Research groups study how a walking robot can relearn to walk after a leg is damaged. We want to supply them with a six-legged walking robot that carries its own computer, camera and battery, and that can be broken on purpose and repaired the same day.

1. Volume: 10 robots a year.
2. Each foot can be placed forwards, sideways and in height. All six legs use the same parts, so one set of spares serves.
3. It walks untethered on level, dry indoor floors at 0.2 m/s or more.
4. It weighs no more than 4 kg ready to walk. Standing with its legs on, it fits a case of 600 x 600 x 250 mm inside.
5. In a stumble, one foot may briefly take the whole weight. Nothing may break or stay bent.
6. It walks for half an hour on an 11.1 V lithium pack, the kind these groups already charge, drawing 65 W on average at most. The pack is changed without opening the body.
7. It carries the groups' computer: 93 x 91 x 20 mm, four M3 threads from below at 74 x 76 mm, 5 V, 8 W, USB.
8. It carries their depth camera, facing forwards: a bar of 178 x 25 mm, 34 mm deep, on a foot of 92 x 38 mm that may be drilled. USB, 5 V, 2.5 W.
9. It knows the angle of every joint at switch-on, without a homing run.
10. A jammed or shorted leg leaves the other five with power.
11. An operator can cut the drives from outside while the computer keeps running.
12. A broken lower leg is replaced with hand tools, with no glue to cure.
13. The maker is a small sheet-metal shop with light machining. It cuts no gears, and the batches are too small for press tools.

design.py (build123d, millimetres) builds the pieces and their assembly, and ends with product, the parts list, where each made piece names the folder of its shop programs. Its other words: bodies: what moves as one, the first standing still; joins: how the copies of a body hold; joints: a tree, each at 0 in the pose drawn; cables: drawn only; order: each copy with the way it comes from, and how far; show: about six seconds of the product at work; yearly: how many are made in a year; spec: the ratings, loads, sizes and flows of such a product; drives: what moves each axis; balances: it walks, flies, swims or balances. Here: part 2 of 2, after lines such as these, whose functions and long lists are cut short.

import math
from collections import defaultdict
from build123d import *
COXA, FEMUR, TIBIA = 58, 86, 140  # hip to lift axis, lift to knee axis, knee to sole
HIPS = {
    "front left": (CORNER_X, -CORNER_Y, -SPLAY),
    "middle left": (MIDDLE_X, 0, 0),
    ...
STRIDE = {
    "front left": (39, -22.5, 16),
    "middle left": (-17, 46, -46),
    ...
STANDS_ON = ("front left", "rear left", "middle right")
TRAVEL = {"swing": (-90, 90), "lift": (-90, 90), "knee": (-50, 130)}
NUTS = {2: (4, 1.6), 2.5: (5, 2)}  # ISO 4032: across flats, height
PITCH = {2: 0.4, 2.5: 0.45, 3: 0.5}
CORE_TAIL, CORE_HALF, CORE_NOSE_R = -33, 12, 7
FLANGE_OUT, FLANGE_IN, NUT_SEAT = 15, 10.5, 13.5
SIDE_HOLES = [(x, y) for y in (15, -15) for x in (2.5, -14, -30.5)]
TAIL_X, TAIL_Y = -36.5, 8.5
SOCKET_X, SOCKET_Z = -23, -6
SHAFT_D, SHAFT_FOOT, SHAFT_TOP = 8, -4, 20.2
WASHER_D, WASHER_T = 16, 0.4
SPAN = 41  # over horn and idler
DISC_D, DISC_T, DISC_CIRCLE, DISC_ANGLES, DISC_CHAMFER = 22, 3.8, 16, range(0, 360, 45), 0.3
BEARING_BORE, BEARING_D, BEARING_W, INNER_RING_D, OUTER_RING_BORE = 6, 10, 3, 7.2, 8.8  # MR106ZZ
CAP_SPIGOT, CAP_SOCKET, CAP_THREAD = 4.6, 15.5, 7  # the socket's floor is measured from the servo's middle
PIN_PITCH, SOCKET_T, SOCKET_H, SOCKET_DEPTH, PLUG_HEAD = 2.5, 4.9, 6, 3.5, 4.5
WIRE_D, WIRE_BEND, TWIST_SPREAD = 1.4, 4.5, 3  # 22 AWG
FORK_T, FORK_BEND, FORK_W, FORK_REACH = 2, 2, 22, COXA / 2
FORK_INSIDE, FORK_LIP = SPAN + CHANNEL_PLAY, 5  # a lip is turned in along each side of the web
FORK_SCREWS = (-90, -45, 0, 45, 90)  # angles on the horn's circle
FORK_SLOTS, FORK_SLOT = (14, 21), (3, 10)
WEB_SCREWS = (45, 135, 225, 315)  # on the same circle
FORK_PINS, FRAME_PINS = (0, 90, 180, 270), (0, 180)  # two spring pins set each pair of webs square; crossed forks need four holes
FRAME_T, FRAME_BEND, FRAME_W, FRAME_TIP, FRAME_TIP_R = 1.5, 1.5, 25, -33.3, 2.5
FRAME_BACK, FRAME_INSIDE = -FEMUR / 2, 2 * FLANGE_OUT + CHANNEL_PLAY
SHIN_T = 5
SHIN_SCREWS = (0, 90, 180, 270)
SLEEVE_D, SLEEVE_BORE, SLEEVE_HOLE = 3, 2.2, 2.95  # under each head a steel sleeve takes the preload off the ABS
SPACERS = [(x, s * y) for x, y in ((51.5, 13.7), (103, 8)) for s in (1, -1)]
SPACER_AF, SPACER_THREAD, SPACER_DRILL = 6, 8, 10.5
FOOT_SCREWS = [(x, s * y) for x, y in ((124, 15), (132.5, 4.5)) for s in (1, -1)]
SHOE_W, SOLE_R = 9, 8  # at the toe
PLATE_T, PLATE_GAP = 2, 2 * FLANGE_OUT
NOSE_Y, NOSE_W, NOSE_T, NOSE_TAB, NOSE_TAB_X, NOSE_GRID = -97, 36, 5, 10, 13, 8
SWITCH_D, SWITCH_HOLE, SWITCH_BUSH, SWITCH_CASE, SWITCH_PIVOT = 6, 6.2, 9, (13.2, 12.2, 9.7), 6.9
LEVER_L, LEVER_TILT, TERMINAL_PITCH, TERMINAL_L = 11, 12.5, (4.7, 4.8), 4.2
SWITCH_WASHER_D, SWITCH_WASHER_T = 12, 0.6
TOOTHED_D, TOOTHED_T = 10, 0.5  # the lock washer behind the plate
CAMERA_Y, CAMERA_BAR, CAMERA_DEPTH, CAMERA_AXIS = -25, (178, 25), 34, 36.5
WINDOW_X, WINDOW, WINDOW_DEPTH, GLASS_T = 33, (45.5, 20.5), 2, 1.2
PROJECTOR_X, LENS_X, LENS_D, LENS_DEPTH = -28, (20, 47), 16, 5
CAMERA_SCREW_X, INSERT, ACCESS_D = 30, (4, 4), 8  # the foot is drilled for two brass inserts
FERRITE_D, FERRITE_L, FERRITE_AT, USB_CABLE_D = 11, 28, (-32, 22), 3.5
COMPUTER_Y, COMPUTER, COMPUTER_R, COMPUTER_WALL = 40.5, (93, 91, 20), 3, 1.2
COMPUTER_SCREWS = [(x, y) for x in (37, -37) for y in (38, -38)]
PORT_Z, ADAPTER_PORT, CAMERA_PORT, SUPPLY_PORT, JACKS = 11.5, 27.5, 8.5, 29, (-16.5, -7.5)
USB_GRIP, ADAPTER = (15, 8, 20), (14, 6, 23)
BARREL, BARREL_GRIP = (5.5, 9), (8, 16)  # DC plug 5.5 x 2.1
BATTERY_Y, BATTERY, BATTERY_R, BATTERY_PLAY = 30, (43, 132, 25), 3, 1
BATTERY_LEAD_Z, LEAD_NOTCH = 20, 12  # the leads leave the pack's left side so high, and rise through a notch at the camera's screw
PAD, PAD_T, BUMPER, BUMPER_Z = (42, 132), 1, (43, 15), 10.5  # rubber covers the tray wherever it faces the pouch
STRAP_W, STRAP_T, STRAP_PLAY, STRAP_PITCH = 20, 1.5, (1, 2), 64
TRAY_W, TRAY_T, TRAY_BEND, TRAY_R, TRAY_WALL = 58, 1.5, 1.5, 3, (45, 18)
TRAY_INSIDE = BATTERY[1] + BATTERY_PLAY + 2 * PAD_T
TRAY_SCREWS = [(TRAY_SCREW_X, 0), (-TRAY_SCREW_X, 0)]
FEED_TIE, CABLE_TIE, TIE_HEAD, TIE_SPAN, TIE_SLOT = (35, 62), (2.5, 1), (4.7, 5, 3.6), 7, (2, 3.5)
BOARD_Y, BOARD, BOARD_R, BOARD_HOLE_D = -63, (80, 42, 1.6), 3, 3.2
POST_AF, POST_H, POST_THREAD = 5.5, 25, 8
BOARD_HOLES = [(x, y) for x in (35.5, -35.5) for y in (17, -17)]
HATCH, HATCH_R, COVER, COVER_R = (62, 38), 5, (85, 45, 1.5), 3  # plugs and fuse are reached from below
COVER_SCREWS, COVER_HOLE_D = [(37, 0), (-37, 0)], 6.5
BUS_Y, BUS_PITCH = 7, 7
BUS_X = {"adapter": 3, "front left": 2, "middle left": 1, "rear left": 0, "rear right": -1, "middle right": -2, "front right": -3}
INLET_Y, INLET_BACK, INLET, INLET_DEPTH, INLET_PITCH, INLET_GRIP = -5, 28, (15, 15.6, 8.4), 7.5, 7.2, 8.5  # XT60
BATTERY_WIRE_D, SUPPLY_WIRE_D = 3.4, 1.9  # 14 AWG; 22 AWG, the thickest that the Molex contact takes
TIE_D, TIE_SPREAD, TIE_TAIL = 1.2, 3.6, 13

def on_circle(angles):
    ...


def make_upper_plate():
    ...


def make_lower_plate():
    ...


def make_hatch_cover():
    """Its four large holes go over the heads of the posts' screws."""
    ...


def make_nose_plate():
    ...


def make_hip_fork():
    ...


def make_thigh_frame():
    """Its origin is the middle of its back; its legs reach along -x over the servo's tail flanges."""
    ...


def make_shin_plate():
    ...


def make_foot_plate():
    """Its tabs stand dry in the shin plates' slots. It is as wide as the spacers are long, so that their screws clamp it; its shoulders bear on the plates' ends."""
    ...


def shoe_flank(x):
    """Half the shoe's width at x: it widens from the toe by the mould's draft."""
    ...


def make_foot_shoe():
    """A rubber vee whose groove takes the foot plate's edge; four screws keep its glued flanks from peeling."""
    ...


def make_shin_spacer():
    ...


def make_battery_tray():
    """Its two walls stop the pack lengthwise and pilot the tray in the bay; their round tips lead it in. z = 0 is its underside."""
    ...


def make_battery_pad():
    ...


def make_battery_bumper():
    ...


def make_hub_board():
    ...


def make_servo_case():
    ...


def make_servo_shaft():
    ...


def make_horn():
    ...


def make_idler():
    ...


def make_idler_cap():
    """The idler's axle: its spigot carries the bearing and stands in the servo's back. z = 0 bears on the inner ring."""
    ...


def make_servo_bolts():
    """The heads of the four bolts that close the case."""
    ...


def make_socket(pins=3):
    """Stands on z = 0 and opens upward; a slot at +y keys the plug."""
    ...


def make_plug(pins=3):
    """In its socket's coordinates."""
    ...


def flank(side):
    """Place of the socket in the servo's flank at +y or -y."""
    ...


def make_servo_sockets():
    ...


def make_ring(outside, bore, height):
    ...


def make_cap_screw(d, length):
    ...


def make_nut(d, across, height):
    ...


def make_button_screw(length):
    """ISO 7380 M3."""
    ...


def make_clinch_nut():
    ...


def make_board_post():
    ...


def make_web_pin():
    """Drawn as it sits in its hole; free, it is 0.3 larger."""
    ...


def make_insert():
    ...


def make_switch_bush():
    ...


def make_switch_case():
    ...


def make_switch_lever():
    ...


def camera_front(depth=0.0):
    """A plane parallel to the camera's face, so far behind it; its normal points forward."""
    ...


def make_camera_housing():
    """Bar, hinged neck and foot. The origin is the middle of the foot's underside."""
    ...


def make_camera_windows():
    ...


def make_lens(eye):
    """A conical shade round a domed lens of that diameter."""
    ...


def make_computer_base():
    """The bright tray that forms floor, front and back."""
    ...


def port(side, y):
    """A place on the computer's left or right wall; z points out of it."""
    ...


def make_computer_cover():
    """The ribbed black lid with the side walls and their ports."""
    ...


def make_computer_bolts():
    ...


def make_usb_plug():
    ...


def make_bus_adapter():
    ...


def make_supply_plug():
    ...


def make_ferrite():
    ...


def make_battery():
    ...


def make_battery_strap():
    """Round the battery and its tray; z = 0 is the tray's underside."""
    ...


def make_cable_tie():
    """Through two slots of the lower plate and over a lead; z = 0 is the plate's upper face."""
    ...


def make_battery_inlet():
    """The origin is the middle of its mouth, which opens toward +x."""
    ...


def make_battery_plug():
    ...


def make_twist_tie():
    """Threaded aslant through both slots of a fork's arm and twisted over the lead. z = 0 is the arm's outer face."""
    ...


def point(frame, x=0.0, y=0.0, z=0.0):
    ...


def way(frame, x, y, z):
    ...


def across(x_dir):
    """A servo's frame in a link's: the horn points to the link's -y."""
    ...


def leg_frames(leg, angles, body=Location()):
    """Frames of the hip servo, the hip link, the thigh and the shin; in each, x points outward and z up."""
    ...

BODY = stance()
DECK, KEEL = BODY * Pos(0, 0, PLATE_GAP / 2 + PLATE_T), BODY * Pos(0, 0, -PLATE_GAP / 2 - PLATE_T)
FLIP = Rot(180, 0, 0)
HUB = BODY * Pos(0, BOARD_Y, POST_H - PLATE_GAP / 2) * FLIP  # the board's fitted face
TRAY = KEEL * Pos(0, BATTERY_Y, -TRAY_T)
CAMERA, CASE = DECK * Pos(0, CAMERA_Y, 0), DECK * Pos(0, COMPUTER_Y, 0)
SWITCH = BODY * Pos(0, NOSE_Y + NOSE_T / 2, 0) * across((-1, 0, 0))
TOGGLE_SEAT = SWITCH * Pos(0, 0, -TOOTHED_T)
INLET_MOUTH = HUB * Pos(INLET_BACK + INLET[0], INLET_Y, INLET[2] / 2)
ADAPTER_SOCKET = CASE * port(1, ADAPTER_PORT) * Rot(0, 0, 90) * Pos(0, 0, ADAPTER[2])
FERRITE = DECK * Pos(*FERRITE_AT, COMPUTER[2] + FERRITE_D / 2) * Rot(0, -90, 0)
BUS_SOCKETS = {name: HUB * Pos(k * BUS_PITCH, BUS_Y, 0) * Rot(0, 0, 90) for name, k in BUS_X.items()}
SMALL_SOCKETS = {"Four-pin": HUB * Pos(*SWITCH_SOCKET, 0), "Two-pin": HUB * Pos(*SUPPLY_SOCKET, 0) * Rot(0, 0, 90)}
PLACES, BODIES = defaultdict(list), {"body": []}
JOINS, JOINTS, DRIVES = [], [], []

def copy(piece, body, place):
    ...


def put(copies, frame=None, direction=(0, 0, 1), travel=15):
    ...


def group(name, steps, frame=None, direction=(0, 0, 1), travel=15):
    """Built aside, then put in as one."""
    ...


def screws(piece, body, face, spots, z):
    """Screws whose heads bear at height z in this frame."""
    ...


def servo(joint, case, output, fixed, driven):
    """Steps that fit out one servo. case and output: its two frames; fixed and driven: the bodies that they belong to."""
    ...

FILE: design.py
def flange_nuts(body, case, spots, direction):
    """Nuts pressed into the slots of both flanges of the servo that was placed last."""
    turn = Rot(0, 0, 90 if direction[1] else 0)
    nuts = [copy("Flange nut", body, case * Pos(x, y, z) * turn) for x, y in spots for z in (NUT_SEAT - NUTS[2.5][1], -NUT_SEAT)]
    JOINS.extend([nut, f"Servo case-{len(PLACES['Servo case'])}", "press"] for nut in nuts)
    return put(nuts, case, direction, 10)


def back_to_back(body, pair, web, thickness):
    """Two channels whose webs meet at this frame's z = 0, the second at +z: two pins set them square, four screws and nuts hold them."""
    spots = on_circle(WEB_SCREWS)
    pins = [copy("Web pin", body, web * Pos(x, y, 0)) for x, y in on_circle(FRAME_PINS)]
    JOINS.extend([pin, piece, "press"] for pin in pins for piece in pair)
    nuts = [copy("Web nut", body, web * FLIP * Pos(x, y, thickness)) for x, y in spots]
    return [put(pair[:1]), put(pins, web), put(pair[1:], web), screws("Web screw, thread lock", body, web, spots, thickness), put(nuts, web, (0, 0, -1), 3)]


def plug_in(body, case, side):
    """A plug comes in from the side, under the flange, and goes down into its socket."""
    lift, out = Vector(way(case, 0, 0, 1)) * (SOCKET_DEPTH + 0.2), Vector(way(case, 0, side, 0)) * 12
    return {"put": [copy("Bus plug", body, case * flank(side))], "path": [list(lift), list(out)]}


def front_side(leg):
    """The side of a leg, +y or -y in its own frame, that faces the nose."""
    return -1 if "left" in leg else 1


def thigh_servos(femur):
    return femur * across((-1, 0, 0)), femur * Pos(FEMUR, 0, 0) * across((1, 0, 0))


def leg_steps(leg):
    """Steps for one leg: those that mount its hip servo, and those that build the leg and hang it on that servo."""
    hip, coxa, femur, tibia = leg_frames(leg, STRIDE[leg], BODY)
    link, thigh, shin = f"{leg} hip link", f"{leg} thigh", f"{leg} shin"
    lift_case, knee_case = thigh_servos(femur)
    lift_horn, knee_horn = coxa * Pos(COXA, 0, 0) * across((-1, 0, 0)), tibia * across((0, 0, -1))
    chain = (("swing", "body", link, hip), ("lift", link, thigh, lift_case), ("knee", thigh, shin, knee_case))
    for (name, on, moves, frame), angle in zip(chain, STRIDE[leg]):
        JOINTS.append({"name": f"{leg} {name}", "type": "hinge", "on": on, "moves": moves, "at": point(frame), "axis": way(frame, 0, 0, 1), "range": [end - angle for end in TRAVEL[name]]})

    steps = servo(f"{leg} swing", hip, coxa, "body", link)
    steps += [flange_nuts("body", hip, SIDE_HOLES[:3], (0, 1, 0)), flange_nuts("body", hip, SIDE_HOLES[3:], (0, -1, 0))]
    mount = group(f"{leg} hip servo", steps, BODY, travel=45) + [screws("Flange screw, nylon patch", "body", hip * FLIP, SIDE_HOLES, PLATE_GAP / 2 + PLATE_T)]
    mount += [plug_in("body", hip, 1), plug_in("body", hip, -1)]

    tail = [(TAIL_X, TAIL_Y), (TAIL_X, -TAIL_Y)]
    frames = [copy("Thigh frame", thigh, case * Pos(FRAME_BACK, 0, 0) * Rot(0, 0, 180)) for case in (lift_case, knee_case)]
    steps = back_to_back(thigh, frames, femur * Pos(FEMUR / 2, 0, 0) * Rot(0, 90, 0), FRAME_T)
    for name, case, output, driven in (("lift", lift_case, lift_horn, link), ("knee", knee_case, knee_horn, shin)):
        fitted = servo(f"{leg} {name}", case, output, thigh, driven) + [flange_nuts(thigh, case, tail, (-1, 0, 0))]
        steps += group(f"{leg} {name} servo", fitted, case, (1, 0, 0))
        steps += [screws("Flange screw, nylon patch", thigh, face, tail, FRAME_INSIDE / 2 + FRAME_T) for face in (case, case * FLIP)]
    steps += [plug_in(thigh, lift_case, -1), plug_in(thigh, lift_case, 1), plug_in(thigh, knee_case, -1)]

    forks = [copy("Hip fork", link, frame) for frame in (coxa, lift_horn)]
    crossed = back_to_back(link, forks[::-1], coxa * Pos(FORK_REACH, 0, 0) * Rot(0, -90, 0), FORK_T)
    steps += group(link, crossed, coxa, (-1, 0, 0), 40)
    steps += [screws("Fork screw, thread lock", link, face, on_circle(FORK_SCREWS), FORK_INSIDE / 2 + FORK_T) for face in (lift_horn, lift_horn * FLIP)]

    outside, sole = SPAN / 2 + SHIN_T, knee_horn * Rot(90, 0, 0)
    foot, shoe = copy("Foot plate", shin, sole * Pos(0, 0, -SHIN_T / 2)), copy("Foot shoe", shin, sole)
    JOINS.append([shoe, foot, "glue"])
    outward = sole * FLIP
    shod = [put([foot]), put([shoe], sole, (1, 0, 0), 20), put([copy("Shoe screw", shin, outward * Pos(x, y, shoe_flank(x))) for x, y in FOOT_SCREWS], outward)]
    for face, name in ((knee_horn, "horn"), (knee_horn * FLIP, "idler")):
        plate = copy("Shin plate", shin, face * Pos(0, 0, SPAN / 2))
        sleeves = [copy("Knee sleeve", shin, face * Pos(x, y, SPAN / 2)) for x, y in on_circle(SHIN_SCREWS)]
        JOINS.extend([sleeve, plate, "press"] for sleeve in sleeves)
        steps += group(f"{leg} shin, {name} side", [put([plate]), put(sleeves, face)], face)
        steps += [screws("Knee screw, nylon patch", shin, face, on_circle(SHIN_SCREWS), outside)]
        if face is knee_horn:
            steps += [put([copy("Shin spacer", shin, face * Pos(x, y, 0) * Rot(0, 0, 30)) for x, y in SPACERS], face, (0, 0, -1), 45)]
            steps += group(f"{leg} foot", shod, face, (0, 0, -1), 55)
        steps += [screws("Spacer screw, nylon patch", shin, face, SPACERS, outside)]

    side = front_side(leg)
    hang = group(f"{leg} leg", steps, coxa, (1, 0, 0), 40)
    hang += [screws("Fork screw, thread lock", link, face, on_circle(FORK_SCREWS), FORK_INSIDE / 2 + FORK_T) for face in (coxa, coxa * FLIP)]
    arm = (lift_horn if side < 0 else lift_horn * FLIP) * Pos(sum(FORK_SLOTS) / 2, 0, FORK_INSIDE / 2 + FORK_T)
    tie = copy("Twist tie", link, arm * Rot(0, 0, -side * math.degrees(math.atan2(TIE_SPREAD, (FORK_SLOTS[1] - FORK_SLOTS[0]) / 2))))
    JOINS.append([tie, forks[1], "tie"])
    return mount, [*hang, {"put": [tie], "in_place": "tied"}]


def keel_steps():
    plate = copy("Lower plate", "body", KEEL)
    spots = [(x, BOARD_Y + y) for x, y in COVER_SCREWS] + [(x, BATTERY_Y + y) for x, y in TRAY_SCREWS]
    nuts = [copy("Cover nut", "body", KEEL * Pos(x, y, PLATE_T)) for x, y in spots]
    JOINS.extend([nut, plate, "press"] for nut in nuts)
    return [put([plate]), put(nuts, BODY)]


def hub_steps():
    """With its plugs pulled and the posts' four lower screws out, the hub slides out through the waist."""
    board = copy("Hub board", "body", HUB * Pos(0, 0, -BOARD[2]))
    sockets = [copy("Bus socket", "body", at) for at in BUS_SOCKETS.values()] + [copy(f"{kind} socket", "body", at) for kind, at in SMALL_SOCKETS.items()]
    sockets.append(copy("Battery inlet", "body", INLET_MOUTH))
    JOINS.extend([socket, board, "solder"] for socket in sockets)
    posts = [copy("Board post", "body", HUB * Pos(x, y, 0)) for x, y in BOARD_HOLES]
    steps = [put([board]), put(sockets, HUB), put(posts, HUB), screws("Hub screw, thread lock", "body", HUB * FLIP, BOARD_HOLES, BOARD[2])]
    return [*group("hub", steps, BODY, travel=30), screws("Hub screw, thread lock", "body", HUB, BOARD_HOLES, POST_H + PLATE_T)]


def hatch_steps():
    """The hub's plugs go in from below, and the two rear feeds are tied down clear of the battery's way."""
    plugs = [copy("Bus plug", "body", at) for at in BUS_SOCKETS.values()] + [copy(f"{kind} plug", "body", at) for kind, at in SMALL_SOCKETS.items()]
    ties = [copy("Cable tie", "body", KEEL * Pos(s * FEED_TIE[0], FEED_TIE[1], PLATE_T) * Rot(0, 0, 90 - 90 * s)) for s in (1, -1)]
    JOINS.extend([tie, "Lower plate-1", "tie"] for tie in ties)
    under = HUB * Pos(0, 0, POST_H + PLATE_T)
    cover = put([copy("Hatch cover", "body", under)], under)
    return [put(plugs, HUB, travel=30), {"put": ties, "in_place": "tied"}, cover, screws("Hub screw, thread lock", "body", under, COVER_SCREWS, COVER[2])]


def nose_steps():
    bush, lever = copy("Switch bush", "body", TOGGLE_SEAT), copy("Switch lever", "switch lever", TOGGLE_SEAT * Pos(0, 0, SWITCH_PIVOT) * Rot(0, -LEVER_TILT, 0))
    JOINTS.append({"name": "power switch", "type": "hinge", "on": "body", "moves": "switch lever", "at": point(TOGGLE_SEAT, z=SWITCH_PIVOT), "axis": way(SWITCH, 0, 1, 0), "range": [0, 2 * LEVER_TILT], "holds_by": [bush, lever]})
    out, along_lever = Vector(way(SWITCH, 0, 0, 1)), Vector(way(PLACES["Switch lever"][0], 0, 0, 15)) * 15
    steps = [
        put([copy("Nose plate", "body", SWITCH)]),
        put([copy("Switch lock washer", "body", TOGGLE_SEAT)], SWITCH, (0, 0, -1)),
        {"put": [bush, copy("Switch case", "body", TOGGLE_SEAT), lever], "path": [list(-out * (SWITCH_BUSH + 0.1)), list(-along_lever)]},
    ]
    for piece, z in (("Switch washer", NOSE_T), ("Switch nut", NOSE_T + SWITCH_WASHER_T)):
        steps.append({"put": [copy(piece, "body", SWITCH * Pos(0, 0, z))], "path": [list(out * (SWITCH_BUSH - TOOTHED_T + 0.1 - z)), list(along_lever)]})
    return group("nose", steps, BODY, travel=40)


def deck_steps():
    under = DECK * FLIP
    steps = [put([copy("Upper plate", "body", DECK * Pos(0, 0, -PLATE_T))], BODY, travel=30)]
    steps += [screws("Flange screw, nylon patch", "body", leg_frames(leg, STRIDE[leg], BODY)[0], SIDE_HOLES, PLATE_GAP / 2 + PLATE_T) for leg in HIPS]
    steps += [put([copy(piece, "body", CASE) for piece in ("Computer cover", "Computer base", "Computer bolts")], BODY)]
    steps += [put([copy("Computer screw, thread lock", "body", CASE * FLIP * Pos(x, y, PLATE_T)) for x, y in COMPUTER_SCREWS], under, travel=45)]
    optics = CAMERA * camera_front(WINDOW_DEPTH + LENS_DEPTH).location
    camera = [copy("Camera housing", "body", CAMERA), copy("Camera windows", "body", CAMERA), copy("Camera projector", "body", optics * Pos(PROJECTOR_X, 0, 0))]
    camera += [copy("Camera lens", "body", optics * Pos(x, 0, 0)) for x in LENS_X]
    held = [copy("Camera screw, nylon patch", "body", under * Pos(s * CAMERA_SCREW_X, -CAMERA_Y, PLATE_T)) for s in (1, -1)]
    inserts = [copy("Camera insert", "body", CAMERA * FLIP * Pos(s * CAMERA_SCREW_X, 0, 0)) for s in (1, -1)]
    JOINS.extend([insert, camera[0], "press"] for insert in inserts)
    return steps + group("camera", [put(camera), put(inserts, under)], BODY, travel=30) + [put(held, under, travel=45)]


def port_steps():
    adapter = [copy("Bus adapter", "body", ADAPTER_SOCKET * Pos(0, 0, -ADAPTER[2])), copy("Bus adapter socket", "body", ADAPTER_SOCKET)]
    return [
        put(adapter, BODY, (1, 0, 0)),
        put([copy("Bus plug", "body", ADAPTER_SOCKET)], BODY, (1, 0, 0)),
        put([copy("Camera plug", "body", CASE * port(-1, CAMERA_PORT)), copy("Supply plug", "body", CASE * port(-1, SUPPLY_PORT))], BODY, (-1, 0, 0)),
        put([copy("Cable ferrite", "body", FERRITE)], BODY),
    ]


def battery_steps():
    """The pack is strapped to its tray on the bench. Its plug is handed through the open bay and out at the left waist, then the tray goes straight up.

    A change of pack takes that plug and the tray's two screws.
    """
    tray, pad = copy("Battery tray", "body", TRAY), copy("Battery pad", "body", TRAY * Pos(0, 0, TRAY_T))
    walls = [TRAY * Rot(0, 0, turn) * Pos(0, TRAY_INSIDE / 2, BUMPER_Z) * Rot(90, 0, 0) for turn in (0, 180)]
    bumpers = [copy("Battery bumper", "body", wall) for wall in walls]
    battery = copy("Battery", "body", TRAY * Pos(0, 0, TRAY_T + PAD_T))
    straps = [copy("Battery strap", "body", TRAY * Pos(0, s * STRAP_PITCH / 2, 0)) for s in (1, -1)]
    JOINS.extend([rubber, tray, "glue"] for rubber in (pad, *bumpers))
    JOINS.extend([strap, piece, "tie"] for strap in straps for piece in (battery, tray))
    steps = [put([tray]), put([pad], TRAY), *(put([bumper], wall) for bumper, wall in zip(bumpers, walls)), put([battery], TRAY, travel=25), {"put": straps, "in_place": "tied"}]
    return [
        *group("battery", steps, TRAY, (0, 0, -1), 35),
        screws("Tray screw, nylon patch", "body", TRAY * FLIP, TRAY_SCREWS, 0),
        put([copy("Battery plug", "body", INLET_MOUTH)], BODY, (1, 0, 0)),
    ]


ORDER = keel_steps() + nose_steps() + hub_steps()
LEGS = [leg_steps(leg) for leg in HIPS]
ORDER += [step for mount, _ in LEGS for step in mount] + hatch_steps() + deck_steps() + port_steps() + [step for _, hang in LEGS for step in hang] + battery_steps()


# ================================================================ wiring
def lead(route, d=WIRE_D, colours=("black",) * 3):
    """Wires side by side. Each station of the route is (body, frame, point, direction, step from wire to wire)."""
    offsets = [k - (len(colours) - 1) / 2 for k in range(len(colours))]
    return [
        {"d": d, "finish": f"{colour} plastic", "through": [[body, point(frame, *(Vector(at) + Vector(step) * k)), way(frame, *heading)] for body, frame, at, heading, step in route]}
        for k, colour in zip(offsets, colours)
    ]


def backward(route):
    return [(body, frame, at, -Vector(heading), step) for body, frame, at, heading, step in reversed(route)]


def half_twist(route, k):
    """The same way, with the wires on edge at station k and in the opposite order beyond it."""
    body, frame, at, heading, step = route[k]
    on_edge = Vector(step).cross(Vector(heading)).normalized() * TWIST_SPREAD
    return [*route[:k], (body, frame, at, heading, on_edge), *((*station[:4], -Vector(station[4])) for station in route[k + 1 :])]


def from_servo(body, case, side, hand=1, tailward=False):
    """The first two stations of a lead that leaves a servo's plug: up, then out under the flange, or along it toward the tail."""
    top, bend, step = SOCKET_Z + SOCKET_H + PLUG_HEAD, WIRE_BEND, Vector(hand * PIN_PITCH, 0, 0)
    plug, out = Vector(SOCKET_X, side * (CORE_HALF + SOCKET_T / 2), top), Vector(-1, 0, 0) if tailward else Vector(0, side, 0)
    fan = Vector(0, side * 1.5 * tailward, 0)
    return [(body, case, plug, (0, 0, 1), step), (body, case, plug + (out + Vector(0, 0, 1)) * bend, out, step + fan)]


def from_hub(name, hand, stations):
    """A lead that drops from the hub, passes under its neighbours and out between the posts, and runs on through stations (point, direction, step) on the left side; hand -1 mirrors it."""
    x, y, top = abs(BUS_X[name]) * BUS_PITCH, BOARD_Y - BUS_Y, POST_H - PLATE_GAP / 2 - SOCKET_H - PLUG_HEAD
    bend, step = WIRE_BEND + 1.9 * ((3 if hand > 0 else 5) - abs(BUS_X[name])), (0, PIN_PITCH, 0)
    stations = [((x, y, top), (0, 0, -1), step), ((x + bend, y, top - bend), (1, 0, 0), step), ((36, y + 1, top - bend), (1, 0.2, 0), (0, 1.6, 0)), *stations]
    return [("body", BODY, *((hand * v[0], v[1], v[2]) for v in station)) for station in stations]


# From the hub to the rear flank of each hip servo; the rear leads are tied down beside the battery
FEEDS = {
    "front": [((53, -69, -7), (1, -0.15, 0.35), (0.3, 1.6, 0)), ((64, -78, 6), (0.1, -1, 0.5), (2.2, 0.4, 0))],
    "middle": [((48, -52, -8.5), (0.1, 1, 0), (-1.6, 0, 0)), ((50, 10, -6), (0.1, 1, 0.2), (-1.6, 0.3, 0)), ((66, 33, 6), (1, 0, 0.3), (0, 2.4, 0))],
    "rear": [
        ((43.5, -54, -11.5), (0, 1, 0), (-1.6, 0, 0)),
        ((43.5, 10, -11), (0, 1, 0), (-1.6, 0, 0)),
        ((*FEED_TIE, WIRE_D / 2 + 0.1 - PLATE_GAP / 2), (0, 1, 0), (-1.6, 0, 0)),
        ((28.5, 83, -6), (-0.25, 1, 0.7), (-1.3, 0.3, -0.9)),
        ((26, 102, 4.5), (0, 1, 0.45), (0, 0.7, -1.5)),
    ],
}
# Every bus lead runs pin to pin: 1 ground, 2 supply, 3 data. All sockets on the hub face one way, so the right feeds make half a twist at these stations.
TWISTS = {"front": 3, "middle": 4, "rear": 4}
# Each hip lead is 200 long. At the ends of their ranges the swing takes 99 of it up to the tie, and the lift 78 to 85 beyond.
# Where its two loops hang: beside the hip, and over the thigh
LOOPS = {
    "front left": ((-1, 36, 0), (28, -23, 32)),
    "middle left": ((-4, 52, -16), (33, -25, 33)),
    "rear left": ((-4, 49, -13), (30, -24, 36)),
    "front right": ((-7, 44, 21), (32, 2, 28)),
    "middle right": ((-3, 47, 4), (23, 0, 32)),
    "rear right": ((-3, 42, -9), (23, 0, 32)),
}


def leg_leads(leg):
    hip, coxa, femur, _ = leg_frames(leg, STRIDE[leg], BODY)
    link, thigh, side, rear = f"{leg} hip link", f"{leg} thigh", front_side(leg), "rear" in leg
    (ahead, out, high), crest = LOOPS[leg]
    lift_case, knee_case = thigh_servos(femur)
    feed = from_hub(leg, -side, FEEDS[leg.split()[0]]) + backward(from_servo("body", hip, -side, tailward=rear))
    if side > 0:
        feed = half_twist(feed, TWISTS[leg.split()[0]])
    tied = (COXA - sum(FORK_SLOTS) / 2, side * (FORK_INSIDE / 2 + FORK_T + WIRE_D / 2 + 0.2), 0)
    half_way = hip * Rot(0, 0, STRIDE[leg][0] / 2)
    over = ((0.6, 0.8, 0), (-1.3, 1, 0)) if side < 0 else ((0.3, -1, 0), (-1.8, -0.5, 0))
    loop = [
        *from_servo("body", hip, side),
        ("body", half_way, (ahead, side * out, high), (1, 0, (high - 10) / 60), (0, -side * 1.1, 1.1)),
        (link, coxa, tied, (1, 0, 0), (0, 0, 1.5)),
        (link, coxa * Pos(COXA, 0, 0) * Rot(0, -STRIDE[leg][1] / 2, 0), (-1, side * 30, 12), (0.7, 0, 0.7), (-1.1, 0, 1.1)),
        (thigh, femur, crest, *over),
        *backward(from_servo(thigh, lift_case, -1, -side)),
    ]
    sag = (thigh, femur, (FEMUR / 2, -10, -16), (1, 0, 0), (0, 0, -1.5))
    under = [*from_servo(thigh, lift_case, 1, tailward=True), sag, *backward(from_servo(thigh, knee_case, -1, -1, tailward=True))]
    return lead(feed) + lead(loop) + lead(under)


def body_leads():
    top, step = SOCKET_H + PLUG_HEAD, (PIN_PITCH, 0, 0)
    data = from_hub("adapter", 1, [((44, -54, -5), (0, 1, 0), (-1.6, 0, 0)), ((44, 8, -3), (0, 1, 0), (-1.6, 0, 0)), ((62, 46, 2), (1, 0.2, 0.2), (-0.5, 2.2, 0)), ((91, 55, 22), (0.3, 0.8, 0.5), (-0.8, 0, 1.4))])
    data = half_twist([*data, ("body", ADAPTER_SOCKET, (0, 0, top), (0, 0, -1), step)], 4)
    pack = TRAY * Pos(BATTERY[0] / 2, CAMERA_Y - BATTERY_Y, TRAY_T + PAD_T + BATTERY_LEAD_Z)
    battery = [
        ("body", pack, (0, 0, 0), (1, 0, 0), (0, 3.6, 0)),
        ("body", BODY, (60, -27, 6), (1, -0.1, 0.1), (0.4, 3.6, 0)),
        ("body", BODY, (75, -40, 9), (0, -1, 0), (4, 0, 1)),
        ("body", INLET_MOUTH, (INLET_GRIP, 0, 0), (-1, 0, 0), (0, INLET_PITCH, 0)),
    ]
    supply = [
        ("body", SMALL_SOCKETS["Two-pin"], (0, 0, top), (0, 0, 1), step),
        ("body", BODY, (-33, -70, -6.5), (-1, 0, 0), (0, -2.5, 0)),
        ("body", BODY, (-40, -68, -6.3), (-1, 0.5, 0.1), (-0.8, -2.2, 0)),
        ("body", BODY, (-54, -55, 2), (-0.3, 1, 0.3), (-2.6, -0.5, 0)),
        ("body", BODY, (-55, -22, 4), (0.2, 1, 0), (-2.6, 0, 0)),
        ("body", BODY, (-55, 30, 8), (-0.2, 1, 0), (-2.6, 0, 0)),
        ("body", BODY, (-82, 58, 16), (-0.3, 0.6, 0.7), (-2, -1.6, 0)),
        ("body", CASE * port(-1, SUPPLY_PORT), (0, 0, BARREL_GRIP[1]), (0, 0, -1), (SUPPLY_WIRE_D, 0, 0)),
    ]
    poles = [
        [
            ("body", TOGGLE_SEAT, (TERMINAL_PITCH[0] / 2, s * TERMINAL_PITCH[1] / 2, -SWITCH_CASE[2] - TERMINAL_L), (0, 0.8, -0.6), (TERMINAL_PITCH[0], 0, 0)),
            ("body", BODY, (-3.5 + 1.8 * s, -70, -9.5 - s / 2), (0, 1, -0.3), (-1.8, 0, 0)),
            ("body", SMALL_SOCKETS["Four-pin"], (s * PIN_PITCH + 3, 7, top + 8), (-0.5, -1, 0), (-2, 0, 0)),
            ("body", SMALL_SOCKETS["Four-pin"], (s * PIN_PITCH, 0, top), (0, 0, -1), (-PIN_PITCH, 0, 0)),
        ]
        for s in (1, -1)
    ]
    still = (0, 0, 0)
    camera = [
        ("body", CAMERA * camera_front(CAMERA_DEPTH + 4).location, still, (0, 0, -1), still),
        ("body", FERRITE, (0, 0, -FERRITE_L / 2), (0, 0, 1), still),
        ("body", FERRITE, (0, 0, FERRITE_L / 2), (0, 0, 1), still),
        ("body", BODY, (-90, 35, 32), (0, 1, -0.3), still),
        ("body", CASE * port(-1, CAMERA_PORT), (0, 0, USB_GRIP[2] + 8), (0, 0, -1), still),
    ]
    pair = ("black", "red")
    switch = [wire for pole in poles for wire in lead(pole, colours=("red", "red"))]
    return lead(data) + lead(battery, BATTERY_WIRE_D, pair[::-1]) + lead(supply, SUPPLY_WIRE_D, pair) + switch + lead(camera, USB_CABLE_D, ("black",))


# ================================================================ gait
def reach(leg, foot):
    """Swing, lift and knee that bring the middle of the sole's curve to this point above the floor."""
    x, y, z = (leg_frames(leg, STRIDE[leg], BODY)[0].inverse() * Pos(foot)).position
    out, shin = math.hypot(x, y) - COXA, TIBIA - SOLE_R
    far = math.hypot(out, z)
    lift = math.atan2(z, out) + math.acos((FEMUR**2 + far**2 - shin**2) / (2 * FEMUR * far))
    knee = math.acos((FEMUR**2 + shin**2 - far**2) / (2 * FEMUR * shin)) - math.pi / 2
    return [math.degrees(a) for a in (math.atan2(y, x), lift, knee)]


def gait():
    """The tripod gait, once a second: three feet push back 120 along the floor while the other three swing forward, 0.24 m/s.

    The feet stand close under the lift axes, so that the hardest-worked servo stays at about its lasting 0.5 N m over a cycle; the peaks are 1 N m."""
    stride, rise = 60, 22
    homes = {"front": (130, -200), "middle": (205, 25), "rear": (170, 215)}
    beats = [(-1, 0), (0, 0), (1, 0), (0, 1)]  # how far back, and how high
    show = []
    for beat in range(13):
        move = {}
        for leg in HIPS:
            back, high = beats[(beat + (0 if leg in STANDS_ON else 2)) % 4]
            x, y = homes[leg.split()[0]]
            angles = reach(leg, (-front_side(leg) * x, y + back * stride, SOLE_R + 3.5 + high * rise))
            move.update({f"{leg} {name}": round(a - drawn) for name, a, drawn in zip(TRAVEL, angles, STRIDE[leg])})
        show.append({"move": move, "seconds": 0.25 if beat else 1})
    wave = {"front right swing": 10, "front right lift": 25, "front right knee": 95}
    return show + [{"move": wave, "seconds": 1}, {"move": {drive["joint"]: 0 for drive in DRIVES}, "seconds": 1}]


def copies(piece, shape):
    return [place * shape for place in PLACES[piece]]


if __name__ == "__main__":
    assembly = Compound(children=[
        *copies("Lower plate", make_lower_plate()),  # Lower plate
        *copies("Upper plate", make_upper_plate()),  # Upper plate
        *copies("Nose plate", make_nose_plate()),  # Nose plate
        *copies("Hip fork", make_hip_fork()),  # Hip fork
        *copies("Thigh frame", make_thigh_frame()),  # Thigh frame
        *copies("Shin plate", make_shin_plate()),  # Shin plate
        *copies("Shin spacer", make_shin_spacer()),  # Shin spacer

        *copies("Foot plate", make_foot_plate()),  # Foot plate
        *copies("Foot shoe", make_foot_shoe()),  # Foot shoe
        *copies("Hatch cover", make_hatch_cover()),  # Hatch cover
        *copies("Battery tray", make_battery_tray()),  # Battery tray
        *copies("Battery bumper", make_battery_bumper()),  # Battery bumper
        *copies("Battery pad", make_battery_pad()),  # Battery pad
        *copies("Hub board", make_hub_board()),  # Hub board
        *copies("Servo case", make_servo_case()),  # Servo case
        *copies("Servo shaft", make_servo_shaft()),  # Servo shaft
        *copies("Servo bolts", make_servo_bolts()),  # Servo bolts
        *copies("Servo sockets", make_servo_sockets()),  # Servo sockets
        *copies("Horn", make_horn()),  # Horn
        *copies("Idler", make_idler()),  # Idler
        *copies("Idler cap", make_idler_cap()),  # Idler cap
        *copies("Thrust washer", make_ring(WASHER_D, SHAFT_D + 0.2, WASHER_T)),  # Thrust washer
        *copies("Idler bearing outer ring", make_ring(BEARING_D, OUTER_RING_BORE, BEARING_W)),  # Idler bearing outer ring
        *copies("Idler bearing inner ring", make_ring(INNER_RING_D, BEARING_BORE, BEARING_W)),  # Idler bearing inner ring
        *copies("Camera housing", make_camera_housing()),  # Camera housing
        *copies("Camera windows", make_camera_windows()),  # Camera windows
        *copies("Camera projector", make_lens(11)),  # Camera projector
        *copies("Camera lens", make_lens(6)),  # Camera lens
        *copies("Camera plug", make_usb_plug()),  # Camera plug
        *copies("Cable ferrite", make_ferrite()),  # Cable ferrite
        *copies("Computer cover", make_computer_cover()),  # Computer cover
        *copies("Computer base", make_computer_base()),  # Computer base
        *copies("Computer bolts", make_computer_bolts()),  # Computer bolts
        *copies("Supply plug", make_supply_plug()),  # Supply plug
        *copies("Bus adapter", make_bus_adapter()),  # Bus adapter
        *copies("Bus adapter socket", make_socket()),  # Bus adapter socket
        *copies("Bus socket", make_socket()),  # Bus socket
        *copies("Bus plug", make_plug()),  # Bus plug
        *copies("Two-pin socket", make_socket(2)),  # Two-pin socket
        *copies("Two-pin plug", make_plug(2)),  # Two-pin plug
        *copies("Four-pin socket", make_socket(4)),  # Four-pin socket
        *copies("Four-pin plug", make_plug(4)),  # Four-pin plug
        *copies("Battery", make_battery()),  # Battery
        *copies("Battery strap", make_battery_strap()),  # Battery strap
        *copies("Battery inlet", make_battery_inlet()),  # Battery inlet
        *copies("Battery plug", make_battery_plug()),  # Battery plug
        *copies("Switch bush", make_switch_bush()),  # Switch bush
        *copies("Switch case", make_switch_case()),  # Switch case
        *copies("Switch lever", make_switch_lever()),  # Switch lever
        *copies("Switch washer", make_ring(SWITCH_WASHER_D, SWITCH_HOLE, SWITCH_WASHER_T)),  # Switch washer
        *copies("Switch lock washer", make_ring(TOOTHED_D, SWITCH_HOLE, TOOTHED_T)),  # Switch lock washer
        *copies("Switch nut", make_nut(SWITCH_D, 8, 2)),  # Switch nut
        *copies("Board post", make_board_post()),  # Board post
        *copies("Cable tie", make_cable_tie()),  # Cable tie
        *copies("Twist tie", make_twist_tie()),  # Twist tie
        *copies("Fork screw, thread lock", make_cap_screw(2, 5)),  # Fork screw, thread lock
        *copies("Knee screw, nylon patch", make_cap_screw(2, 8)),  # Knee screw, nylon patch
        *copies("Shoe screw", make_cap_screw(2, 8)),  # Shoe screw
        *copies("Knee sleeve", make_ring(SLEEVE_D, SLEEVE_BORE, SHIN_T)),  # Knee sleeve
        *copies("Web pin", make_web_pin()),  # Web pin
        *copies("Web screw, thread lock", make_cap_screw(2, 6)),  # Web screw, thread lock
        *copies("Web nut", make_nut(2, *NUTS[2])),  # Web nut
        *copies("Flange screw, nylon patch", make_cap_screw(2.5, 6)),  # Flange screw, nylon patch
        *copies("Flange nut", make_nut(2.5, *NUTS[2.5])),  # Flange nut
        *copies("Horn centre screw, thread lock", make_cap_screw(2.5, 6)),  # Horn centre screw, thread lock
        *copies("Idler cap screw, nylon patch", make_cap_screw(2.5, 12)),  # Idler cap screw, nylon patch
        *copies("Hub screw, thread lock", make_button_screw(6)),  # Hub screw, thread lock
        *copies("Tray screw, nylon patch", make_button_screw(6)),  # Tray screw, nylon patch
        *copies("Cover nut", make_clinch_nut()),  # Cover nut
        *copies("Spacer screw, nylon patch", make_cap_screw(3, 10)),  # Spacer screw, nylon patch
        *copies("Computer screw, thread lock", make_cap_screw(3, 10)),  # Computer screw, thread lock
        *copies("Camera insert", make_insert()),  # Camera insert
        *copies("Camera screw, nylon patch", make_cap_screw(3, 6)),  # Camera screw, nylon patch
    ])


def tapped(d, start, end, pitch=None, male=False):
    return {"male": male, "d": d, "pitch": pitch or PITCH[d], "from": start, "to": end}


def bought(name, material, finish, grams, **more):
    return {"bought": name, "material": material, "finish": finish, "grams": grams, **more}


SERVO = "smart servo Dynamixel MX-28T, 12 V 1.4 A, 2.5 N m, coreless motor, 193:1 spur gearbox, 12-bit absolute magnetic encoder"
DEPTH_CAMERA = "RGB-D depth camera 640 x 480, USB 5 V 2.5 W"
PC = "fanless embedded computer, 5 V 8 W"
USB_ADAPTER = "USB to half-duplex TTL bus adapter, 1 Mbit/s"
TOGGLE = "miniature toggle switch M6, on-on-on, DPDT, 3 A"
BEARING = "ball bearing MR106ZZ 6 x 10 x 3"
DISC_THREADS = [tapped(2, [x, y, DISC_T], [x, y, 0]) for x, y in on_circle(DISC_ANGLES)]

product = {
    "name": "Six-legged damage-adaptive walking robot",
    "yearly": 10,
    "balances": True,
    "pieces": {
        "Lower plate": {"folder": "lower_plate", "material": "aluminium 5052-H32", "finish": "aluminium"},
        "Upper plate": {"folder": "upper_plate", "material": "aluminium 5052-H32", "finish": "aluminium"},
        "Nose plate": {"folder": "nose_plate", "material": "ABS", "finish": "black plastic"},
        "Hip fork": {"folder": "hip_fork", "material": "aluminium 5052-H32", "finish": "aluminium"},  # clear anodised
        "Thigh frame": {"folder": "thigh_frame", "material": "aluminium 5052-H32", "finish": "black anodised"},
        "Shin plate": {"folder": "shin_plate", "material": "ABS", "finish": "black plastic"},
        "Shin spacer": {"folder": "shin_spacer", "material": "aluminium 6061-T6", "finish": "black anodised", "threads": [tapped(3, [0, 0, s * SPAN / 2], [0, 0, s * (SPAN / 2 - SPACER_THREAD)]) for s in (1, -1)]},
        "Foot plate": {"folder": "foot_plate", "material": "ABS", "finish": "black plastic", "threads": [tapped(2, [x, y, SHIN_T], [x, y, 0]) for x, y in FOOT_SCREWS]},
        "Foot shoe": {"folder": "foot_shoe", "material": "rubber EPDM", "finish": "black rubber"},
        "Hatch cover": {"folder": "hatch_cover", "material": "aluminium 5052-H32", "finish": "aluminium"},
        "Battery tray": {"folder": "battery_tray", "material": "aluminium 5052-H32", "finish": "aluminium"},
        "Battery bumper": {"folder": "battery_bumper", "material": "rubber EPDM", "finish": "black rubber"},
        "Battery pad": {"folder": "battery_pad", "material": "rubber EPDM", "finish": "black rubber"},
        "Hub board": {"folder": "hub_board", "material": "FR4", "finish": "green plastic"},
        "Servo case": bought(SERVO, "PA6-GF30", "black plastic", 61, threads=[tapped(2.5, [0, 0, -CAP_SOCKET], [0, 0, CAP_THREAD - CAP_SOCKET])]),
        "Servo shaft": bought(SERVO, "steel", "steel", 6, threads=[tapped(2.5, [0, 0, SHAFT_TOP], [0, 0, SHAFT_TOP - 8])]),
        "Servo bolts": bought(SERVO, "steel", "zinc steel", 0.5),
        "Servo sockets": bought(SERVO, "PA6", "white plastic", 0.5),
        "Horn": bought("splined horn with index mark, of the horn set HN07-N101", "aluminium", "aluminium", 3.5, threads=DISC_THREADS),
        "Idler": bought("idler disc, of the idler set HN07-I101", "aluminium", "aluminium", 2.9, threads=DISC_THREADS),
        "Idler cap": bought("idler cap, of the idler set HN07-I101", "aluminium", "aluminium", 0.5),
        "Thrust washer": bought("thrust washer 8.2 x 16 x 0.4, acetal", "acetal (POM)", "white plastic", 0.1),
        "Idler bearing outer ring": bought(BEARING, "bearing steel 100Cr6", "steel", 0.45),
        "Idler bearing inner ring": bought(BEARING, "bearing steel 100Cr6", "steel", 0.3),
        "Camera housing": bought(DEPTH_CAMERA, "ABS", "#232427 plastic", 205),
        "Camera windows": bought(DEPTH_CAMERA, "PC", "#5c6068 plastic", 2),
        "Camera projector": bought(DEPTH_CAMERA, "glass", "#0e3d38 plastic", 2),
        "Camera lens": bought(DEPTH_CAMERA, "glass", "#2b3340 plastic", 2),
        "Camera plug": bought("USB-A plug moulded on the camera's cable, 2 A", "PVC", "#5b8ee6 plastic", 6),
        "Cable ferrite": bought("ferrite bead moulded on the camera's cable", "ferrite", "black plastic", 9),
        "Computer cover": bought(PC, "aluminium", "#26272b paint", 180, threads=[tapped(3, [x, y, COMPUTER_WALL], [x, y, 9]) for x, y in COMPUTER_SCREWS]),
        "Computer base": bought(PC, "aluminium", "aluminium", 45),
        "Computer bolts": bought(PC, "steel", "zinc steel", 1.1),
        "Supply plug": bought("DC plug 5.5 x 2.1, 5 V 3 A", "PVC", "black plastic", 3),
        "Bus adapter": bought(USB_ADAPTER, "FR4", "#33402a plastic", 4),
        "Bus adapter socket": bought(USB_ADAPTER, "PA6", "white plastic", 0.3),
        "Bus socket": bought("board socket Molex 5267, 3 pins, 3 A", "PA6", "white plastic", 0.3),
        "Bus plug": bought("crimp plug Molex 5264, 3 pins, 3 A", "PA6", "white plastic", 0.3),
        "Two-pin socket": bought("board socket Molex 5267, 2 pins, 3 A", "PA6", "white plastic", 0.2),
        "Two-pin plug": bought("crimp plug Molex 5264, 2 pins, 3 A", "PA6", "white plastic", 0.2),
        "Four-pin socket": bought("board socket Molex 5267, 4 pins, 3 A", "PA6", "white plastic", 0.4),
        "Four-pin plug": bought("crimp plug Molex 5264, 4 pins, 3 A", "PA6", "white plastic", 0.4),
        "Battery": bought("lithium polymer battery pack 11.1 V 4 Ah, with 30 A protection circuit, cell balancing and thermistor", "lithium polymer", "#1c1f26 plastic", 295),
        "Battery strap": bought("hook-and-loop strap 20 x 200", "fabric", "black fabric", 3, flexible=True),
        "Battery inlet": bought("board connector XT60PW, 30 A", "PA6", "yellow plastic", 4),
        "Battery plug": bought("cable plug XT60, 30 A", "PA6", "#1f8a4c plastic", 4),
        "Switch bush": bought(TOGGLE, "brass", "nickel plated", 2.1, threads=[tapped(SWITCH_D, [0, 0, 0.5], [0, 0, SWITCH_BUSH], 0.75, True)]),
        "Switch case": bought(TOGGLE, "thermoset plastic", "red plastic", 2.2),
        "Switch lever": bought(TOGGLE, "brass", "chrome", 0.9),
        "Switch washer": bought("panel washer 6.2 x 12 x 0.6", "brass", "nickel plated", 0.4),
        "Switch lock washer": bought("toothed lock washer 6.2 x 10 x 0.5", "steel", "zinc steel", 0.2),
        "Switch nut": bought("thin panel nut M6x0.75, hexagon 8, 2 thick, brass", "brass", "nickel plated", 0.5, threads=[tapped(SWITCH_D, [0, 0, 0], [0, 0, 2], 0.75)]),
        "Board post": bought("hexagon standoff M3 x 25, female-female, 5.5 across flats, aluminium", "aluminium", "black anodised", 1.55, threads=[tapped(3, [0, 0, 0], [0, 0, POST_THREAD]), tapped(3, [0, 0, POST_H], [0, 0, POST_H - POST_THREAD])]),
        "Cable tie": bought("cable tie 2.5 x 100, nylon, 80 N", "PA6", "black plastic", 0.2, flexible=True),
        "Twist tie": bought("twist tie, plastic-covered wire", "PVC", "black plastic", 0.2, flexible=True),
        # Screws that clamp ABS or a servo's case have a dry nylon patch: liquid thread lock would crack the plastic.
        "Fork screw, thread lock": {"bought": "ISO4762 M2x5", "finish": "zinc steel"},
        "Knee screw, nylon patch": {"bought": "ISO4762 M2x8", "finish": "zinc steel"},
        "Shoe screw": {"bought": "ISO4762 M2x8", "finish": "blackened steel"},
        "Knee sleeve": bought("spacer sleeve M2 x 5, bore 2.2, outside 3, stainless steel", "stainless steel 304", "steel", 0.13),
        "Web pin": bought("slotted spring pin ISO 8752 2 x 4, heavy duty", "spring steel", "steel", 0.06, flexible=True),
        "Web screw, thread lock": {"bought": "ISO4762 M2x6", "finish": "zinc steel"},
        "Web nut": {"bought": "ISO4032 M2", "finish": "zinc steel"},
        "Flange screw, nylon patch": {"bought": "ISO4762 M2.5x6", "finish": "zinc steel"},
        "Flange nut": {"bought": "ISO4032 M2.5", "finish": "zinc steel"},
        "Horn centre screw, thread lock": {"bought": "ISO4762 M2.5x6", "finish": "zinc steel"},
        "Idler cap screw, nylon patch": {"bought": "ISO4762 M2.5x12", "finish": "zinc steel"},
        "Hub screw, thread lock": {"bought": "ISO7380 M3x6", "finish": "zinc steel"},
        "Tray screw, nylon patch": {"bought": "ISO7380 M3x6", "finish": "zinc steel"},
        "Cover nut": {"bought": "CLINCH M3"},
        "Spacer screw, nylon patch": {"bought": "ISO4762 M3x10", "finish": "blackened steel"},
        "Computer screw, thread lock": {"bought": "ISO4762 M3x10", "finish": "zinc steel"},
        "Camera insert": {"bought": "INSERT M3x4"},
        "Camera screw, nylon patch": {"bought": "ISO4762 M3x6", "finish": "zinc steel"},
    },
    "bodies": BODIES,
    # The idler's bearing is a light press, shut in between a shoulder and the fork or shin plate.
    # With its eight screws out a shin plate lifts off along the knee's axis, and frees the foot and the knee servo.
    "joins": JOINS,
    # The ranges are what each leg's own links allow, stored as limits in the servos. The gait keeps the legs off the body and each other.
    "joints": JOINTS,
    "drives": DRIVES,
    # Rails
    #   Battery, 11.1 V: the pack, through the XT60 plug and 14 AWG leads to the hub board and its 25 A fuse.
    #   Six leg rails, 11.1 V: behind the hub's transistor switch, which starts them in 3 ms with 5 A. A leg takes up to 1.1 A walking.
    #   Its 5 A slow fuse (in clips, behind the hatch), its track and its 22 AWG wires carry all three servos at stall, 4.2 A; only a short opens the fuse.
    #   Limit for the servos' own plugs, which bear 3 A for good: each servo reports its load every 30 ms, and if the three of a leg add up to over 200% (2.8 A),
    #   the next frame sets the Torque Limit in each to 66%. More than 3 A so flows for 60 ms at most, which warms a contact by 0.6 K, and the leg keeps its power.
    #   The gait asks 57% (1.43 N m) of a whole leg. Should the computer hang, each servo's own overload shutdown ends a stall.
    #   Computer, 5 V 3 A: the hub's regulator behind a second transistor, through the red and black pair to the DC plug;
    #   computer, camera and adapter draw 2.2 A. The most that the battery gives for long is 6 x 2.8 + 1.3 = 18.1 A; the peak is 26.5 A.
    #   Under 9.6 V the hub cuts both rails, and keeps them off up to 10.7 V; the servos report the voltage before that. Off, it draws 0.02 mA.
    # Loads and inputs
    #   Each servo holds its own motor driver and encoder. One three-wire lead (ground, supply, data) runs from the hub to
    #   the swing servo, a second over the hip link to the lift servo, a third under the thigh to the knee servo. No brakes.
    #   Bus adapter: in the computer's USB port; ground and data go to the hub's left-hand socket, whose supply pin is left open.
    #   Camera: 5 V 0.5 A and data by its own USB cable.
    #   Power switch: a pair of wires from each pole to the hub. As drawn all is on; in the middle the drives are cut and the computer
    #   runs on; at the other end all is off. A broken wire or a pulled plug also means off.
    "cables": [wire for leg in HIPS for wire in leg_leads(leg)] + body_leads(),
    "order": ORDER,
    "show": gait(),
    "spec": {
        "grams": 3200,
        "volts": 11.1,
        "watts": 65,
        "run_hours": 0.5,
        # Each servo of a leg at stall, and the whole weight on that leg's foot
        "loads": [*({"joint": f"middle right {name}", "newton_metres": 2.5} for name in TRAVEL), {"on": "Foot shoe-5", "newtons": 32, "way": [0, 0, 1]}],
    },
}
